We want to sell a bare frame kit for 5-inch FPV racing quadcopters to clubs and school leagues, about 1,000 a year. Buyers add their own motors and electronics. They crash all the time, so crash damage has to be repairable at the field, with one hex key and one small spanner. Parts and cutting should cost us under €30 a kit, or the leagues won't buy spares. We're a two-person sheet-cutting shop: no money for moulds, and our table cuts flat work from one side.

Motors sit in a true square on a 200 mm diagonal, each pulling 8.4 N, with 127 mm propellers whose top is at most 27 mm above the motor's seat. Ready to fly it's about 500 g, so keep the bare frame under 120 g. It must fit a 190 x 190 x 100 mm space in the travel case, and live with wet grass.

What it has to take:
- 28 mm motors with M3 screws on 16 and 19 mm circles, or older ones with M2 on 12 and 16 mm.
- A 17 x 32 mm speed controller on each arm.
- A stack of 36 mm boards, M3 holes 30.5 mm square, 25 mm tall with its spacers, plus a receiver.
- A 15 g, 32 mm board camera, with M2 holes on squares from 17 to 28 mm and an M12 lens. Pilots set it anywhere from 20° to 50° upward, and it must stay there in a hard turn.
- A 120 g recording camera looking up 35° to 45°.
- A 160 g battery, 36 mm wide, underneath on a 20 mm strap.
- A 1/4-36 antenna socket.

The designer's answer:

**What the frame must carry**

Four motors give 4 × 8.4 = 33.6 N. On 500 g that is 33.6 / (0.5 × 9.81) = 6.9, so everything on board is sized at 7 g:

- battery: 0.16 × 9.81 × 7 = 11 N on its strap
- recording camera: 0.12 × 9.81 × 7 = 8.2 N, taken as 8.3 N
- flight camera: 0.015 × 9.81 × 7 = 1.0 N

Crashes load the arms far harder than flight does. They decide how the frame comes apart.

**Arms that come off one at a time**

| Choice | Alternative | Why it loses |
|---|---|---|
| Four separate arms in a plate sandwich | One-piece X, 4 mm thick | One broken arm scraps the whole X. It needs a 171 mm square blank, 29,400 mm²; four 80 × 30 mm arms and a 63.5 mm square spacer need about 13,600 mm² |
| Two upright side plates | Four posts and a lid | The camera still needs two cheeks to tilt between, so the lid is an extra piece |
| Camera plate hooked into the side plates | Hinge blocks with clamp screws | A 1.6 mm plate can't be tapped in its edge, so this adds two blocks and their screws |
| Phenolic laminate in the arms and hub | Carbon-epoxy sheet throughout | Carbon is much stiffer and stronger, but dearer. The price aim decides |

The side plates and camera plate are matte twill carbon-epoxy sheet in every kit, because of sideways knocks. For the arms and hub, the same sheet in the same thicknesses remains the upgrade for serious racers. The outlines need no change.

**The hub sandwich**

A 1.6 mm top plate, a 4 mm layer and a 2 mm bottom plate make 7.6 mm. The 4 mm layer is the arm roots, with a spacer between them. Each arm is held by three M3 bolts, one at radius 38.5 mm and two at 45.5 mm, 11 mm apart. Two round teeth on the spacer enter notches in the root and line up the bolt holes.

The arm is 20 mm wide, which carries the 17 mm controller. Between the plates' end at radius 50 and the motor's edge at 86 there are 36 mm for its 32 mm length. At the outer bolt row, ignoring the plates' help, thrust gives 8.4 × 54.5 / ((20 − 6.4) × 4² / 6) = 12.6 MPa. A 3 mm arm would also fly, but strength goes with thickness squared: it would keep only 56% of the crash strength.

**A tower between the propellers**

The side plates stand 40 mm apart, which leaves 2 mm on each side of a 36 mm board. Their foot is 50 mm long. From its outer corner at (22, 25) to the motor axis at (70.7, 70.7) is 66.8 mm, so a 63.5 mm propeller radius passes 3.3 mm away. The nose carries the camera forward over the propellers. Its underside is 32 mm above the top plate, and the propellers reach 25.4 mm.

Two tabs on each side plate pass through the top plate and spacer into the bottom plate, locating all three. They end 0.2 mm short of the underside, clear of the battery. One M3 × 6 screw pulls each side plate down, into a plain nut in a T-slot. At 0.2 N m it pulls 0.2 / (0.2 × 0.003) = 333 N. The nut bears on two ledges of 1.2 × 2 mm, at 70 MPa. That limits the torque, so the screw gets threadlocker.

The back edges slope at 40°, and the recording camera is strapped there to two standoffs. The lower standoff leaves 29.2 mm of height for the boards.

**Holding the camera's tilt by friction**

Each lower corner of the camera plate has a hooked ear in a keyhole. The ear passes only with the plate level and pointing aft; turning the plate up locks it.

The plate's side edges are bowed to 40.4 mm over the crowns, between side plates held 40 mm apart. Each crown springs its side plate out by 0.2 mm, and that pinch is the brake. The camera's centre is 13.9 mm from the axis, so a 7 g turn asks 1.0 × 13.9 = 14 N mm. In laminate the pinch would hold about 300 N mm as drawn, and about 23 at the loosest tolerances. The carbon plates, about seven times as stiff, should raise that to about 2,100 and 160. All these figures are estimates to be tested.

The upper standoff slides 31.5 mm along the slope. At the top of its slot it would meet the camera plate at 50°, so it must be able to move down. Each of its screws, at 0.25 N m, clamps with 0.25 / (0.2 × 0.003) = 417 N. At a friction of 0.2, one face holds 83 N against the recording camera's 8.3 N. Backing off the left screw eases the pinch for setting. Four holes mark 20°, 30°, 40° and 50°.

**Pieces, stock and cutting**

At 1,000 kits a year moulds don't pay. Every made piece is flat and cut from one side in one set-up. Inside corners that must seat a square edge get round reliefs 1.2 mm across.

| Piece | No. | Material | Process |
|---|---|---|---|
| Arm | 4 | Phenolic laminate, 4 mm | Drilled and routed, fibres lengthwise |
| Spacer | 1 | Phenolic laminate, 4 mm, same sheet as the arms | Routed |
| Top plate | 1 | Phenolic laminate, 1.6 mm | Drilled and routed |
| Bottom plate | 1 | Phenolic laminate, 2 mm | Drilled and routed, strap edges eased |
| Side plate | 2, identical | Carbon-epoxy sheet, 2 mm | Drilled and routed |
| Camera plate | 1 | Carbon-epoxy sheet, 1.6 mm | Routed, both crowns in one pass |
| Standoff, 5 × 40 mm, M3 | 2 | Aluminium 6061-T6, anodised | Bought |
| M3 button screws | 12 × 12 mm, 4 × 8 mm, 2 × 6 mm | Stainless steel | Bought |
| M3 button screws for the motors | 16, packed loose, not in the model yet | Stainless steel | Bought, length to suit the motor |
| M3 nuts | 12 lock, 2 plain | Stainless steel | Bought |

All the screws take a 2 mm key and all the nuts a 5.5 mm spanner.

**Strap, wires and antenna**

The strap rises through one slot of the bottom plate, crosses inside the spacer and drops through the other. Under the tower screws' heads it has 4 − 1.65 = 2.35 mm of height. The battery lies fore and aft, in the 48 mm between the lock nuts. Controller leads enter through a 36 × 20 mm window in each side plate. Carbon conducts and its cut edges chafe, so the leads are sleeved there. Above it are a 6.5 mm antenna hole and a 4 mm hole for a cable tie. The receiver sits in an opening in the top plate, with its antenna led outside the side plates, as carbon screens radio.

**Building it and changing an arm**

1. Screw the lower standoff to one side plate, hook in the camera plate, then close the tower with the other side plate.
2. Set the tower tabs up in a nest. Add the top plate, tower nuts and screws, then the spacer, arms and bottom plate.
3. Fit each arm bolt with its lock nut, and tighten when all twelve are in.
4. Fit the upper standoff, set the tilt and tighten.

To change an arm, take out its three bolts and draw it straight outward off the teeth. If the plates grip it, ease the neighbouring nuts.

**Check against the brief**

| Target | Verdict |
|---|---|
| Crash repair at the field, one key, one spanner | Met for the frame's own screws: a broken arm comes off with three bolts, a 2 mm key and a 5.5 mm spanner. The motor's own screws may need another key, so the kit is to include sixteen M3 button screws to replace them, chosen with the order: no longer than the arm's 4 mm plus the depth of the motor's threads. Missed for M2 motors and the camera: M2 screws are too small for a 2 mm key, so before release I need your decision on a second, smaller one, which the model doesn't have |
| Under €30 | Not costed. Laminate, small blanks, no moulds and standard hardware serve it; carbon in the tower adds to the bill. Sheet, cutting time and hardware must be priced before release |
| 200 mm diagonal, 127 mm propellers | Met at rest: 14.4 mm between tips, 3.3 mm to the tower, 6.6 mm under the nose. The gap to the tower in a knock is unproven |
| 8.4 N per motor | Met for steady thrust: 12.6 MPa at the bolt row, where about 135 MPa should break the arm; fatigue at the holes to be tested |
| 190 × 190 × 100 mm | Met by the bare frame: 171.4 × 171.4 × 86.7 mm |
| Under 120 g | Estimated at 101 g: 59.1 g of laminate, 17.5 g of carbon and 24.7 g of bought parts. The motor screws, at 8 mm long, add about 9 g, which makes 110 g; to be weighed |
| Motors, controllers, boards, receiver, antenna | Met, except that the receiver's fit is still open: 30 mm motor pads slotted for both screw patterns, 20 × 36 mm per controller, 40 mm of width and 29.2 mm of height for the boards, a 6.5 mm antenna hole, with the lowest board on 5 mm spacers to clear the tower nuts. The receiver has a 24 × 40 mm opening; I need its size from you |
| Camera tilt 20° to 50° | Range met; holding in a turn to be tested |
| 120 g recording camera | 40° met; tower under load to be tested |
| 160 g battery, 20 mm strap | Met: 21 mm slots; as a bar between the arm bolts, the bottom plate sees 11 × 54.4 / 4 / (16 × 2² / 6) = 14 MPa, of about 135 |
| Wet grass | Stainless screws, and anodised standoffs, as wet carbon corrodes bare aluminium; swelling of the laminate to be tested |

Weak spots, of which the first three stay open:

- **Crashes.** An arm should break at about 90 N on its motor pad; carbon would take about 400 N. The answer here is a cheap arm that changes quickly; whether that will do, or the kit needs carbon arms, is for you to say.
- **Vibration.** An arm with its motor should ring near 110 Hz, which the motors pass through at low throttle. The flight controller's filtering must be tried; if it can't cope, the arms must be made stiffer.
- **Sideways knocks.** A 50 N push on a laminate tower is estimated to bring its legs near the laminate's strength, and the propellers are only 3.3 mm away. Turning propellers that hit it throw splinters, so this one I can't accept: the side plates are carbon, and the camera plate too, as their harder pinch could break laminate hooks. That costs more, and before release tests must show that the tower stays clear in a knock and that the camera can still be set by hand. At full pinch that would take 2,100 / 30 = 70 N at the plate's top edge. If backing off the screw doesn't ease it enough, the crowns' 0.2 mm must be cut; if the tower is struck, its legs must be widened.
- **Camera level.** With the plate exactly level, only friction keeps its necks out of the keyways. It isn't flown there.

design.py (build123d, millimetres) builds the pieces and their assembly, and ends with product, the parts list, where each made piece names the folder of its shop programs. Its other words: bodies: what moves as one, the first standing still; joints: a tree, each at 0 in the pose drawn; after: joints that move first; holds_by: the pair that keeps a setting, or hand, or load; stops: copies that meet at the end of a range; order: each copy with the way it comes from, and how far; show: about six seconds of the product at work; comes_out: pulls right out; carries: the load of its use; yearly: how many are made in a year; spec: the ratings, loads, sizes and flows of such a product; turn: leaves its place by turning; tools: tool points with their payload.

FILE: design.py
"""Four arms are bolted into a sandwich of three plates. Two fins stand on it and pinch a tilting camera plate.
x runs across the tower, +y forward, z up. Every plate is built lying flat, with its underside on z = 0."""
import math

from build123d import *


# Sheet
SHEET = "matte 3K twill carbon-epoxy sheet"
LAMINATE = "phenolic laminate"
ARM_T = 4.0  # arms and spacer come from one sheet
TOP_T = 1.6
BOTTOM_T = 2.0
SIDE_T = 2.0
CAMERA_T = 1.6
PLAY = 0.15  # of a tab or nut in its slot
RELIEF_D = 1.2  # round corner reliefs, which let a square edge seat in a routed corner
LEAD_IN = 0.3  # chamfer on bolt holes, root notches, tab slots and strap slots

# ISO 7380 M3 button head screws, ISO 4032 and ISO 10511 M3 nuts
M3 = 3.0
M3_PITCH = 0.5
M3_HOLE = 3.2  # ISO 273, fine series
M3_SLOT = 3.1
M2_SLOT = 2.1
HEAD_D, HEAD_H, HEAD_RIM, HEAD_FLAT_D = 5.7, 1.65, 0.25, 2.6
KEY_AF, KEY_DEPTH = 2.0, 1.1
TIP_CHAMFER = 0.35
NUT_AF, NUT_H, NUT_CHAMFER = 5.5, 2.4, 0.35
LOCK_NUT_H, COLLAR_D, COLLAR_R = 4.0, 5.3, 0.7
ARM_BOLT_L = 12  # passes the nylon ring and ends with the nut, so that no tip stands out beside the battery
STANDOFF_SCREW_L = 8
TOWER_SCREW_L = 6

# Arms, measured from the frame's centre
ARM_ANGLES = (45, 135, 225, 315)
MOTOR_R = 100.0
ARM_W = 20.0
ROOT_R = 35.0
ROOT_PLAY = 0.1  # between the root and the spacer
TOOTH_D, TOOTH_BLEND = 3.0, 1.2  # two round teeth of the spacer enter notches in each root and line up its bolt holes
PAD_D = 30.0
PAD_BLEND = 2.0
INNER_BOLT_R, OUTER_BOLT_R, OUTER_BOLT_PITCH = 38.5, 45.5, 11.0
SHAFT_HOLE_D = 8.0
MOTOR_M3_CIRCLES = (16.0, 19.0)  # standard 16 x 19 M3 base of 2204 to 2206 motors
MOTOR_M2_CIRCLE = 16.0  # standard 12 x 16 M2 base of 1806 motors

# Centre plates
STUB_R = 50.0
WAIST_W, WAIST_L, WAIST_BLEND = 52.0, 56.0, 10.0
STACK_PITCH = 30.5  # standard 30.5 x 30.5 M3 stack of 36 mm boards; on 5 mm spacers they clear the tower nuts
BAY_W, BAY_L = 24.0, 40.0  # receiver bay in the top plate, fore and aft
BAY_CROSS_W, BAY_CROSS_L = 29.0, 24.0  # its wider middle, between the stack's lugs
BAY_R, LUG_R = 2.0, 1.2
BELLY_W, BELLY_R = 19.5, 3.0  # opening in the bottom plate
STACK_ACCESS_D = 6.0
TOWER_ACCESS_D = 6.5
STRAP_W = 3.4
STRAP_L = 21.0  # passes a standard 20 mm battery strap
STRAP_R = 1.2
ROOM_W, ROOM_R = 37.0, 3.0  # room in the spacer for the stack's screw heads and the strap

# Side plates: (forward, up) from the middle of the foot
TOWER_W = 40.0  # inside
FOOT_L = 50.0
TAB_L = 6.5
TAB_DEPTH = TOP_T + ARM_T + BOTTOM_T - 0.2  # locates all three centre plates, and stops short of the battery
TAB_CHAMFER = 0.6
BACK_ANGLE, BACK_START = 40.0, 30.5
FRONT_LEAN = 20.0
NOSE_Z, NOSE_TIP = 32.0, 47.0
HEEL_R, PEAK_R, NOSE_R, THROAT_R = 12.0, 3.5, 4.0, 3.0
WINDOW_L, WINDOW_H, RAIL_H, WINDOW_R = 36.0, 20.0, 8.0, 2.0
NUT_SEAT = 2.0
NUT_SLOT_W, NUT_SLOT_H = NUT_AF + PLAY, NUT_H + 0.6
LOWER_STANDOFF = (-17.5, 31.7)
SLOT_FROM, SLOT_TO = 7.0, 38.5  # up the back, from the lower standoff
ANTENNA_HOLE, ANTENNA_D = (6.3, 34.0), 6.5  # passes a standard 1/4-36 SMA socket
TIE_HOLE, TIE_D = (12.7, 46.4), 4.0
PIVOT = (36.0, 36.8)
PIVOT_D = 5.0
KEYWAY_W, KEYWAY_L = 2.0, 6.0  # aft from the pivot; passes the ear when the camera plate lies level
MARK_ANGLES, MARK_R, MARK_D = (20, 30, 40, 50), 24.5, 2.0

# Camera plate, from the pivot's axis
# Its side edges are bowed. Each crown springs a side plate outward, against the standoffs and against the hook behind it,
# so that the tilt is braked wherever the upper standoff sits; the corners, which come near that standoff, stay clear.
PINCH = 0.2  # each crown is drawn this far into its side plate
CAMERA_W, CAMERA_H = TOWER_W + 2 * PINCH, 32.5  # over the crowns
CORNER_W = TOWER_W - 2 * PLAY
HOOK_PLAY = 0.05  # behind the side plate before it is sprung
NECK_W = 4.7  # its corners run in the keyhole with 0.04 of play
EAR_W, EAR_H, EAR_R = 3.5, 7.3, 1.5
LENS_D = 18.5  # clears a standard M12 lens holder
CAMERA_SQUARES = (17.0, 28.0)  # M2 screw patterns of board cameras, up to the standard 28 x 28 of a 32 mm board

# Two equal stock standoffs, round, M3 female at both ends
STANDOFF_D, STANDOFF_L, STANDOFF_CHAMFER = 5.0, TOWER_W, 0.2
TAP_DRILL_D, DRILL_POINT = M3 - M3_PITCH, 118
THREAD_DEPTH, TAP_DRILL_DEPTH = 8.0, 10.0

# Settings
TILT = 38.5
STANDOFF_AT = 31.5  # up the back, from the lower standoff

# Places that follow from the sizes; the frame stands on the tips of the arm bolts
DECK_Z = ARM_BOLT_L
TOP_Z = DECK_Z - TOP_T
ARM_Z = TOP_Z - ARM_T
BOTTOM_Z = ARM_Z - BOTTOM_T
SIDE_X = (TOWER_W + SIDE_T) / 2
TAB_Y = (FOOT_L - TAB_L) / 2
LENS_Y = (CAMERA_H - NECK_W) / 2
OUTER_X = TOWER_W / 2 + SIDE_T
HOOK_X = OUTER_X + HOOK_PLAY
HOOK_GAP = HOOK_X - CORNER_W / 2
EAR_TOP, CAMERA_TOP = EAR_H - NECK_W / 2, CAMERA_H - NECK_W / 2
SEAT_R = ROOT_R - ROOT_PLAY


def polar(radius, angle, centre=(0, 0)):
    return (centre[0] + radius * math.cos(math.radians(angle)), centre[1] + radius * math.sin(math.radians(angle)))


def up_the_back(distance):
    return polar(distance, BACK_ANGLE, LOWER_STANDOFF)


def square_of(width, length):
    return [(sx * width / 2, sy * length / 2) for sx, sy in ((1, 1), (-1, 1), (-1, -1), (1, -1))]


def corners_at(sketch, points):
    return [sketch.vertices().sort_by_distance((*point, 0))[0] for point in points]


def round_the_frame(points):
    """Points of one arm, at all four."""
    return [polar(across, angle + 90, polar(along, angle)) for angle in ARM_ANGLES for along, across in points]


ARM_BOLTS = [(INNER_BOLT_R, 0), (OUTER_BOLT_R, OUTER_BOLT_PITCH / 2), (OUTER_BOLT_R, -OUTER_BOLT_PITCH / 2)]
FRAME_BOLTS = round_the_frame(ARM_BOLTS)
ROOT_TEETH = [(SEAT_R, across) for _, across in ARM_BOLTS[1:]]
TOOTH_FLANKS = [(along, across + side * TOOTH_D / 2) for along, across in ROOT_TEETH for side in (-1, 1)]
NOTCH_D = TOOTH_D + 2 * ROOT_PLAY
STACK_HOLES = square_of(STACK_PITCH, STACK_PITCH)
TOWER_SCREWS = [(-SIDE_X, 0), (SIDE_X, 0)]
TAB_SLOTS = square_of(2 * SIDE_X, 2 * TAB_Y)
MARKS = [polar(MARK_R, 90 + angle, PIVOT) for angle in MARK_ANGLES]


def centre_outline():
    """The stubby X that the three centre plates share."""
    with BuildSketch() as outline:
        for angle in ARM_ANGLES[:2]:
            Rectangle(2 * STUB_R, ARM_W, rotation=angle)
        Rectangle(WAIST_W, WAIST_L)
        fillet([v for v in outline.vertices() if math.hypot(v.X, v.Y) < STUB_R], WAIST_BLEND)
    return outline.sketch


def relieved_slot(width, length):
    """A slot with a round relief in its long sides at each corner."""
    with BuildSketch() as slot:
        Rectangle(width, length)
        with Locations(square_of(width, length - RELIEF_D)):
            Circle(RELIEF_D / 2)
    return slot.sketch


def upper_rims(part):
    """The edges of all openings in a plate's upper face."""
    return [edge for wire in part.faces().sort_by(Axis.Z)[-1].inner_wires() for edge in wire.edges()]


def side_outline():
    """The fin with its two tabs."""
    heel, throat, nose = (-FOOT_L / 2, BACK_START), (FOOT_L / 2, NOSE_Z), (NOSE_TIP, NOSE_Z)
    back = Axis((*heel, 0), (*polar(1, BACK_ANGLE), 0))
    front = Axis((*nose, 0), (*polar(1, 90 + FRONT_LEAN), 0))
    peak = tuple(back.intersect(front))[:2]
    with BuildSketch() as outline:
        Polygon((-FOOT_L / 2, 0), (FOOT_L / 2, 0), throat, nose, peak, heel, align=None)
        for corner, radius in ((heel, HEEL_R), (peak, PEAK_R), (nose, NOSE_R), (throat, THROAT_R)):
            fillet(corners_at(outline, [corner]), radius)
        with Locations((-TAB_Y, -TAB_DEPTH / 2), (TAB_Y, -TAB_DEPTH / 2)):
            Rectangle(TAB_L, TAB_DEPTH)
        chamfer(outline.vertices().group_by(Axis.Y)[0], TAB_CHAMFER)
    return outline.sketch


def camera_outline():
    """The plate with its bowed edges and two ears, before the hooks are notched."""
    with BuildSketch() as outline:
        with BuildLine():
            ThreePointArc((CORNER_W / 2, EAR_TOP), (CAMERA_W / 2, (EAR_TOP + CAMERA_TOP) / 2), (CORNER_W / 2, CAMERA_TOP))
            mirror(about=Plane.YZ)
            for y in (EAR_TOP, CAMERA_TOP):
                Line((-CORNER_W / 2, y), (CORNER_W / 2, y))
        make_face()
        with Locations((0, -NECK_W / 2)):
            Rectangle(2 * (HOOK_X + EAR_W), EAR_H, align=(Align.CENTER, Align.MIN))
        ends = outline.vertices().group_by(Axis.X)
        fillet(ends[0] + ends[-1], EAR_R)
    return outline.sketch


def make_arm():
    inner, outer = MOTOR_M3_CIRCLES
    with BuildPart() as arm:
        with BuildSketch() as outline:
            with Locations((ROOT_R, 0)):
                Rectangle(MOTOR_R - ROOT_R, ARM_W, align=(Align.MIN, Align.CENTER))
            with Locations((MOTOR_R, 0)):
                Circle(PAD_D / 2)
            fillet(outline.vertices().group_by(Axis.X)[1], PAD_BLEND)
            with Locations(ROOT_TEETH):
                Circle(NOTCH_D / 2, mode=Mode.SUBTRACT)
            fillet(corners_at(outline, TOOTH_FLANKS), TOOTH_BLEND)
        extrude(amount=ARM_T)
        with BuildSketch():
            with Locations((MOTOR_R, 0)):
                Circle(SHAFT_HOLE_D / 2)
                for angle in (0, 90):
                    SlotCenterToCenter(MOTOR_M2_CIRCLE, M2_SLOT, rotation=angle)
                with PolarLocations((inner + outer) / 4, 4, start_angle=45):
                    SlotCenterToCenter((outer - inner) / 2, M3_SLOT)
        extrude(amount=ARM_T, mode=Mode.SUBTRACT)
        with Locations([(x, y, ARM_T) for x, y in ARM_BOLTS]):
            CounterSinkHole(M3_HOLE / 2, M3_HOLE / 2 + LEAD_IN, counter_sink_angle=90)
        with Locations([(x, y, ARM_T) for x, y in ROOT_TEETH]):
            CounterSinkHole(NOTCH_D / 2, NOTCH_D / 2 + LEAD_IN, counter_sink_angle=90)
    return arm.part


def make_top_plate():
    outline, tab_slot = centre_outline(), relieved_slot(SIDE_T + PLAY, TAB_L + PLAY)
    with BuildPart() as plate:
        extrude(outline, amount=TOP_T)
        with BuildSketch():
            with Locations(TAB_SLOTS):
                add(tab_slot)
        extrude(amount=TOP_T, mode=Mode.SUBTRACT)
        chamfer(upper_rims(plate), LEAD_IN)
        with BuildSketch() as bay:
            RectangleRounded(BAY_W, BAY_L, BAY_R)
            RectangleRounded(BAY_CROSS_W, BAY_CROSS_L, LUG_R)
            fillet(corners_at(bay, square_of(BAY_W, BAY_CROSS_L)), LUG_R)
        extrude(amount=TOP_T, mode=Mode.SUBTRACT)
        with Locations(STACK_HOLES + TOWER_SCREWS):
            Hole(M3_HOLE / 2)
        with Locations([(x, y, TOP_T) for x, y in FRAME_BOLTS]):
            CounterSinkHole(M3_HOLE / 2, M3_HOLE / 2 + LEAD_IN, counter_sink_angle=90)
    return plate.part


def make_spacer():
    outline, tab_slot = centre_outline(), relieved_slot(SIDE_T + PLAY, TAB_L + PLAY)
    with BuildPart() as spacer:
        with BuildSketch() as blank:
            add(outline)
            Rectangle(2 * SEAT_R, 2 * SEAT_R, rotation=ARM_ANGLES[0], mode=Mode.INTERSECT)
            with Locations(round_the_frame(ROOT_TEETH)):
                Circle(TOOTH_D / 2)
            fillet(corners_at(blank, round_the_frame(TOOTH_FLANKS)), TOOTH_BLEND)
        extrude(amount=ARM_T)
        with BuildSketch():
            with Locations(TAB_SLOTS):
                add(tab_slot)
        extrude(amount=ARM_T, mode=Mode.SUBTRACT)
        chamfer(upper_rims(spacer), LEAD_IN)
        with BuildSketch():  # room for the stack's screw heads, the strap and the tower screws' heads
            RectangleRounded(ROOM_W, BAY_L, ROOM_R)
            RectangleRounded(2 * SIDE_X + STRAP_W, STRAP_L, STRAP_R)
            with Locations(TOWER_SCREWS):
                Circle(TOWER_ACCESS_D / 2)
        extrude(amount=ARM_T, mode=Mode.SUBTRACT)
    return spacer.part


def make_bottom_plate():
    outline, tab_slot = centre_outline(), relieved_slot(SIDE_T + PLAY, TAB_L + PLAY)
    with BuildPart() as plate:
        extrude(outline, amount=BOTTOM_T)
        with BuildSketch():  # strap slots, widened for the tower screws' driver; the waist outboard stays whole
            with Locations(TOWER_SCREWS):
                Circle(TOWER_ACCESS_D / 2)
            Rectangle(2 * SIDE_X, STRAP_L, mode=Mode.INTERSECT)
            with Locations(TOWER_SCREWS):
                RectangleRounded(STRAP_W, STRAP_L, STRAP_R)
        extrude(amount=BOTTOM_T, mode=Mode.SUBTRACT)
        with BuildSketch():  # slots for the ends of the tower's tabs
            with Locations(TAB_SLOTS):
                add(tab_slot)
        extrude(amount=BOTTOM_T, mode=Mode.SUBTRACT)
        chamfer(upper_rims(plate), LEAD_IN)
        with BuildSketch():
            RectangleRounded(BELLY_W, BELLY_W, BELLY_R)
        extrude(amount=BOTTOM_T, mode=Mode.SUBTRACT)
        with Locations(STACK_HOLES):
            Hole(STACK_ACCESS_D / 2)
        with Locations([(x, y, BOTTOM_T) for x, y in FRAME_BOLTS]):
            CounterSinkHole(M3_HOLE / 2, M3_HOLE / 2 + LEAD_IN, counter_sink_angle=90)
    return plate.part


def make_side_plate():
    outline = side_outline()
    with BuildPart() as plate:
        extrude(outline, amount=SIDE_T)
        with BuildSketch():  # window and the upper standoff's slot
            with Locations((0, RAIL_H + WINDOW_H / 2)):
                RectangleRounded(WINDOW_L, WINDOW_H, WINDOW_R)
            with Locations(up_the_back((SLOT_FROM + SLOT_TO) / 2)):
                SlotCenterToCenter(SLOT_TO - SLOT_FROM, M3_SLOT, rotation=BACK_ANGLE)
        extrude(amount=SIDE_T, mode=Mode.SUBTRACT)
        with BuildSketch():  # keyhole for the camera plate's ear
            with Locations(PIVOT):
                Circle(PIVOT_D / 2)
                RectangleRounded(KEYWAY_L, KEYWAY_W, RELIEF_D / 2, align=(Align.MAX, Align.CENTER))
        extrude(amount=SIDE_T, mode=Mode.SUBTRACT)
        with BuildSketch() as t_slot:
            Rectangle(M3_SLOT, NUT_SEAT, align=(Align.CENTER, Align.MIN))
            with Locations((0, NUT_SEAT)):
                Rectangle(NUT_SLOT_W, NUT_SLOT_H, align=(Align.CENTER, Align.MIN))
            fillet(t_slot.vertices().group_by(Axis.Y)[-1], RELIEF_D / 2)
            with Locations([(side * NUT_SLOT_W / 2, NUT_SEAT + RELIEF_D / 2) for side in (-1, 1)]):
                Circle(RELIEF_D / 2)
        extrude(amount=SIDE_T, mode=Mode.SUBTRACT)
        with Locations([(side * (FOOT_L / 2 - TAB_L), -RELIEF_D / 2) for side in (-1, 1)]):
            Hole(RELIEF_D / 2)  # at the tabs' roots
        for points, diameter in (([LOWER_STANDOFF], M3_HOLE), ([ANTENNA_HOLE], ANTENNA_D), ([TIE_HOLE], TIE_D), (MARKS, MARK_D)):
            with Locations(points):
                Hole(diameter / 2)
    return plate.part


def make_camera_plate():
    outline = camera_outline()
    near, far = (side / math.sqrt(2) for side in CAMERA_SQUARES)
    with BuildPart() as plate:
        extrude(outline, amount=CAMERA_T)
        with BuildSketch():  # notches that make the ears into hooks
            with Locations([(side * (CORNER_W + HOOK_GAP) / 2, NECK_W / 2) for side in (-1, 1)]):
                Rectangle(HOOK_GAP, EAR_H - NECK_W, align=(Align.CENTER, Align.MIN))
                with Locations((-HOOK_GAP / 2, RELIEF_D / 2), (HOOK_GAP / 2, RELIEF_D / 2)):
                    Circle(RELIEF_D / 2)
        extrude(amount=CAMERA_T, mode=Mode.SUBTRACT)
        with BuildSketch():
            with Locations((0, LENS_Y)):
                Circle(LENS_D / 2)
                with PolarLocations((near + far) / 2, 4, start_angle=45):
                    SlotCenterToCenter(far - near, M2_SLOT)
        extrude(amount=CAMERA_T, mode=Mode.SUBTRACT)
    return plate.part


def make_standoff():
    """A round post along z, tapped M3 at both ends."""
    point = TAP_DRILL_D / 2 / math.tan(math.radians(DRILL_POINT / 2))
    with BuildPart() as standoff:
        Cylinder(STANDOFF_D / 2, STANDOFF_L)
        chamfer(standoff.edges().filter_by(GeomType.CIRCLE), STANDOFF_CHAMFER)
        for way in (1, -1):
            end = Plane((0, 0, way * STANDOFF_L / 2), x_dir=(1, 0, 0), z_dir=(0, 0, way))
            with Locations(end):
                CounterSinkHole(M3 / 2, M3 / 2 + STANDOFF_CHAMFER, THREAD_DEPTH, counter_sink_angle=90)
                Hole(TAP_DRILL_D / 2, TAP_DRILL_DEPTH)
            with Locations(end.offset(-TAP_DRILL_DEPTH)):
                Cone(0, TAP_DRILL_D / 2, point, align=(Align.CENTER, Align.CENTER, Align.MAX), mode=Mode.SUBTRACT)
    return standoff.part


def button_screw(length):
    """ISO 7380 M3: the head bears on z = 0."""
    with BuildPart() as screw:
        with BuildSketch(Plane.XZ):
            with BuildLine():
                Polyline((HEAD_FLAT_D / 2, HEAD_H), (0, HEAD_H), (0, -length), (M3 / 2 - TIP_CHAMFER, -length),
                         (M3 / 2, TIP_CHAMFER - length), (M3 / 2, 0), (HEAD_D / 2, 0), (HEAD_D / 2, HEAD_RIM))
                RadiusArc((HEAD_FLAT_D / 2, HEAD_H), (HEAD_D / 2, HEAD_RIM), M3)
            make_face()
        revolve(axis=Axis.Z)
        with BuildSketch(Plane.XY.offset(HEAD_H)):
            RegularPolygon(KEY_AF / 2, 6, major_radius=False)
        extrude(amount=-KEY_DEPTH, mode=Mode.SUBTRACT)
    return screw.part


def make_arm_bolt():
    return button_screw(ARM_BOLT_L)


def make_standoff_screw():
    return button_screw(STANDOFF_SCREW_L)


def make_tower_screw():
    return button_screw(TOWER_SCREW_L)


def make_tower_nut():
    """ISO 4032 M3, standing on z = 0 with its flats toward y."""
    corner = NUT_AF / math.sqrt(3)
    with BuildPart() as nut:
        with BuildSketch(Plane.XZ):
            Polygon((M3 / 2, 0), (NUT_AF / 2 - 0.05, 0), (corner + 0.1, NUT_CHAMFER), (corner + 0.1, NUT_H - NUT_CHAMFER),
                    (NUT_AF / 2 - 0.05, NUT_H), (M3 / 2, NUT_H), align=None)
        revolve(axis=Axis.Z)
        with BuildSketch():
            RegularPolygon(corner, 6)
        extrude(amount=NUT_H, mode=Mode.INTERSECT)
    return nut.part


def make_lock_nut():
    """ISO 10511 M3: the same hexagon, with a rolled collar round the nylon ring."""
    hexagon = make_tower_nut()
    with BuildPart() as nut:
        add(hexagon)
        with BuildSketch(Plane.XY.offset(NUT_H)):
            Circle(COLLAR_D / 2)
            Circle(M3 / 2, mode=Mode.SUBTRACT)
        extrude(amount=LOCK_NUT_H - NUT_H)
        fillet(nut.faces().sort_by(Axis.Z)[-1].outer_wire().edges(), COLLAR_R)
    return nut.part


def on_tower(x, point):
    """A point of the side plates' outline, at x across the frame."""
    return [x, point[0], DECK_Z + point[1]]


PIVOT_AT = on_tower(0, PIVOT)
UPPER_STANDOFF = up_the_back(STANDOFF_AT)
CAMERA_PLACE = Location(PIVOT_AT, (90 + TILT, 0, 0)) * Location((0, 0, -CAMERA_T / 2))

if __name__ == "__main__":
    arm, side_plate, standoff = make_arm(), make_side_plate(), make_standoff()
    arm_bolt, lock_nut, standoff_screw = make_arm_bolt(), make_lock_nut(), make_standoff_screw()
    tower_screw, tower_nut = make_tower_screw(), make_tower_nut()
    assembly = Compound(children=[
        Location((0, 0, BOTTOM_Z)) * make_bottom_plate(),  # Bottom plate-1
        Location((0, 0, ARM_Z)) * make_spacer(),  # Spacer-1
        Location((0, 0, TOP_Z)) * make_top_plate(),  # Top plate-1
        *[Location((0, 0, ARM_Z), (0, 0, angle)) * arm for angle in ARM_ANGLES],  # Arm
        *[Location((x, y, DECK_Z)) * arm_bolt for x, y in FRAME_BOLTS],  # Arm bolt
        *[Location((x, y, BOTTOM_Z), (180, 0, 0)) * lock_nut for x, y in FRAME_BOLTS],  # Lock nut
        *[Location((x - SIDE_T / 2, y, DECK_Z), (90, 90, 0)) * side_plate for x, y in TOWER_SCREWS],  # Side plate
        *[Location((x, y, TOP_Z), (180, 0, 0)) * tower_screw for x, y in TOWER_SCREWS],  # Tower screw
        *[Location((x, y, DECK_Z + NUT_SEAT)) * tower_nut for x, y in TOWER_SCREWS],  # Tower nut
        CAMERA_PLACE * make_camera_plate(),  # Camera plate-1
        Location(on_tower(0, LOWER_STANDOFF), (0, 90, 0)) * standoff,  # Standoff-1
        Location(on_tower(0, UPPER_STANDOFF), (0, 90, 0)) * standoff,  # Standoff-2
        Location(on_tower(-OUTER_X, LOWER_STANDOFF), (0, -90, 0)) * standoff_screw,  # Standoff screw-1
        Location(on_tower(OUTER_X, LOWER_STANDOFF), (0, 90, 0)) * standoff_screw,  # Standoff screw-2
        Location(on_tower(-OUTER_X, UPPER_STANDOFF), (0, -90, 0)) * standoff_screw,  # Standoff screw-3
        Location(on_tower(OUTER_X, UPPER_STANDOFF), (0, 90, 0)) * standoff_screw,  # Standoff screw-4
    ])

PHENOLIC = {"material": LAMINATE, "finish": "#303132 plastic"}
CARBON = {"material": SHEET, "finish": "#303132 plastic"}  # to keep the tower off the propellers in a sideways knock, which is to be tested
UP, DOWN, LEFT, RIGHT = [0, 0, 1], [0, 0, -1], [-1, 0, 0], [1, 0, 0]
SLOT_PLAY = (M3_SLOT - M3) / 2
SLIDE_RANGE = [SLOT_FROM - STANDOFF_AT - SLOT_PLAY, SLOT_TO - STANDOFF_AT + SLOT_PLAY]
UNHOOK = {"at": PIVOT_AT, "axis": RIGHT, "angle": TILT - 90}  # brings a side plate's keyway in line with the ear
SLACKEN = 180  # half a turn back on both of the upper standoff's screws frees it to slide
UNSCREWED = [0, 360 * (STANDOFF_SCREW_L - SIDE_T) / M3_PITCH]  # a standoff screw, from home until it leaves the thread
TAPPED_ENDS = [{"male": False, "d": M3, "pitch": M3_PITCH, "from": [0, 0, way * STANDOFF_L / 2],
                "to": [0, 0, way * (STANDOFF_L / 2 - THREAD_DEPTH)]} for way in (1, -1)]
THRUST = 8.4  # newtons, of each motor


def copies(name, count):
    return [f"{name}-{n}" for n in range(1, count + 1)]


product = {
    "name": "200 mm FPV racing quadcopter frame",
    "yearly": 1000,
    "pieces": {
        "Arm": {"folder": "arm", **PHENOLIC},
        "Top plate": {"folder": "top_plate", **PHENOLIC},
        "Spacer": {"folder": "spacer", **PHENOLIC},
        "Bottom plate": {"folder": "bottom_plate", **PHENOLIC},
        "Side plate": {"folder": "side_plate", **CARBON},
        "Camera plate": {"folder": "camera_plate", **CARBON},
        "Standoff": {"bought": f"round aluminium standoff M3 x {STANDOFF_L:g}, female-female, outside {STANDOFF_D:g}, anodised green",
                     "material": "aluminium 6061-T6", "finish": "#35b55a anodised aluminium", "grams": 1.8, "threads": TAPPED_ENDS},
        "Arm bolt": {"bought": f"ISO7380 M3x{ARM_BOLT_L}", "finish": "stainless steel"},
        "Standoff screw": {"bought": f"ISO7380 M3x{STANDOFF_SCREW_L}", "finish": "stainless steel"},
        "Tower screw": {"bought": f"ISO7380 M3x{TOWER_SCREW_L}", "finish": "stainless steel"},
        "Lock nut": {"bought": "ISO10511 M3", "finish": "stainless steel"},
        "Tower nut": {"bought": "ISO4032 M3", "finish": "stainless steel"},
    },
    "bodies": {
        "frame": ["Bottom plate-1"],
        "camera mount": ["Camera plate-1"],
        "upper standoff": ["Standoff-2"],
        "friction screw": ["Standoff screw-3"],
        "lock screw": ["Standoff screw-4"],
    },
    # All screws are seated: the arm bolts at 0.6 N m and the standoff screws at 0.25 N m. The tower screws take 0.2 N m, which their
    # nuts' narrow ledges limit, and threadlocker.
    "joints": [
        # Flown at 20 to 50 degrees, read on the marks. It has no stop, and swings fully forward to take the camera.
        # Lying level, its necks can slide aft into the keyways against the friction; the side plates keep it captive
        {"name": "camera tilt", "type": "hinge", "on": "frame", "moves": "camera mount", "at": PIVOT_AT, "axis": RIGHT,
         "holds_by": ["Side plate-1", "Camera plate-1"]},
        {"name": "standoff slide", "type": "slide", "on": "frame", "moves": "upper standoff", "at": on_tower(0, UPPER_STANDOFF),
         "axis": [0, *polar(1, BACK_ANGLE)], "range": SLIDE_RANGE, "after": {"lock": SLACKEN, "friction": SLACKEN},
         "holds_by": ["Standoff screw-4", "Side plate-2"]},
        # Home, it clamps the right side plate against the standoff's end.
        {"name": "lock", "type": "screw", "on": "upper standoff", "moves": "lock screw", "at": on_tower(OUTER_X, UPPER_STANDOFF),
         "axis": RIGHT, "pitch": M3_PITCH, "range": UNSCREWED, "comes_out": True},
        # Home, it clamps the left side plate likewise and the pinch is full. Backed off, it eases the camera plate for setting.
        {"name": "friction", "type": "screw", "on": "upper standoff", "moves": "friction screw", "at": on_tower(-OUTER_X, UPPER_STANDOFF),
         "axis": LEFT, "pitch": M3_PITCH, "range": UNSCREWED, "comes_out": True},
    ],
    "stops": [{"joint": "standoff slide", "at": end, "between": ["Standoff screw-4", "Side plate-2"]} for end in SLIDE_RANGE],
    # The lower standoff makes the tower one unit. This is set tabs up in a bench nest, which spaces the legs and bears the motor pads.
    # Each plate then drops over the tabs and each arm over the spacer's teeth, and every screw gets its nut before the next goes in.
    "order": [
        {"put": ["Side plate-2"]},
        {"put": ["Standoff-1"], "from": LEFT, "travel": 10},
        {"put": ["Standoff screw-2"], "from": RIGHT, "travel": 15},
        {"put": ["Camera plate-1"], "turn": {**UNHOOK, "angle": 90 - TILT}, "from": LEFT, "travel": 15},
        {"put": ["Side plate-1"], "turn": UNHOOK, "from": LEFT, "travel": 15},
        {"put": ["Standoff screw-1"], "from": LEFT, "travel": 15},
        {"put": ["Top plate-1"], "from": DOWN, "travel": 15},
        {"put": ["Tower nut-1"], "from": LEFT, "travel": 15},
        {"put": ["Tower screw-1"], "from": DOWN, "travel": 15},
        {"put": ["Tower nut-2"], "from": RIGHT, "travel": 15},
        {"put": ["Tower screw-2"], "from": DOWN, "travel": 15},
        *[{"put": [name], "from": DOWN, "travel": 15} for name in ["Spacer-1", *copies("Arm", 4), "Bottom plate-1"]],
        *[step for bolt, nut in zip(copies("Arm bolt", 12), copies("Lock nut", 12))
          for step in ({"put": [bolt], "from": UP, "travel": 20}, {"put": [nut], "from": DOWN, "travel": 10})],
        {"put": ["Standoff-2"], "from": [0, *polar(1, 90 + BACK_ANGLE)], "travel": 15},
        {"put": ["Standoff screw-4"], "from": RIGHT, "travel": 15},
        {"put": ["Standoff screw-3"], "from": LEFT, "travel": 15},
    ],
    "show": [
        {"move": {"friction": SLACKEN, "lock": SLACKEN}, "seconds": 0.6},
        {"move": {"standoff slide": SLIDE_RANGE[0]}, "seconds": 1.0},
        {"move": {"camera tilt": -90 - TILT}, "seconds": 1.2},
        {"move": {"camera tilt": MARK_ANGLES[0] - TILT}, "seconds": 1.0},
        {"move": {"camera tilt": MARK_ANGLES[-1] - TILT}, "seconds": 0.8},
        {"move": {"camera tilt": 0, "standoff slide": 0}, "seconds": 1.0},
        {"move": {"friction": 0, "lock": 0}, "seconds": 0.6},
    ],
    "tools": [{"on": "Camera plate-1", "at": on_tower(0, polar(LENS_Y, 90 + TILT, PIVOT)), "payload_kg": 0.015}],
    # A 120 g recording camera on the standoffs, at 7 g
    "carries": [{"on": copies("Standoff", 2), "newtons": 8.3}],
    "spec": {
        "grams": 101,
        "size": [171.4, 171.4, None],
        "mates": [["Top plate-1", f"holes {STACK_PITCH}"]],
        "loads": [
            *[{"on": name, "newtons": THRUST, "way": UP, "at": [*polar(MOTOR_R, angle), TOP_Z]} for name, angle in zip(copies("Arm", 4), ARM_ANGLES)],
            {"on": "Bottom plate-1", "newtons": 11, "way": DOWN, "at": [SIDE_X - STRAP_W, 0, ARM_Z]},  # a 160 g battery on its strap, at 7 g
        ],
    },
}
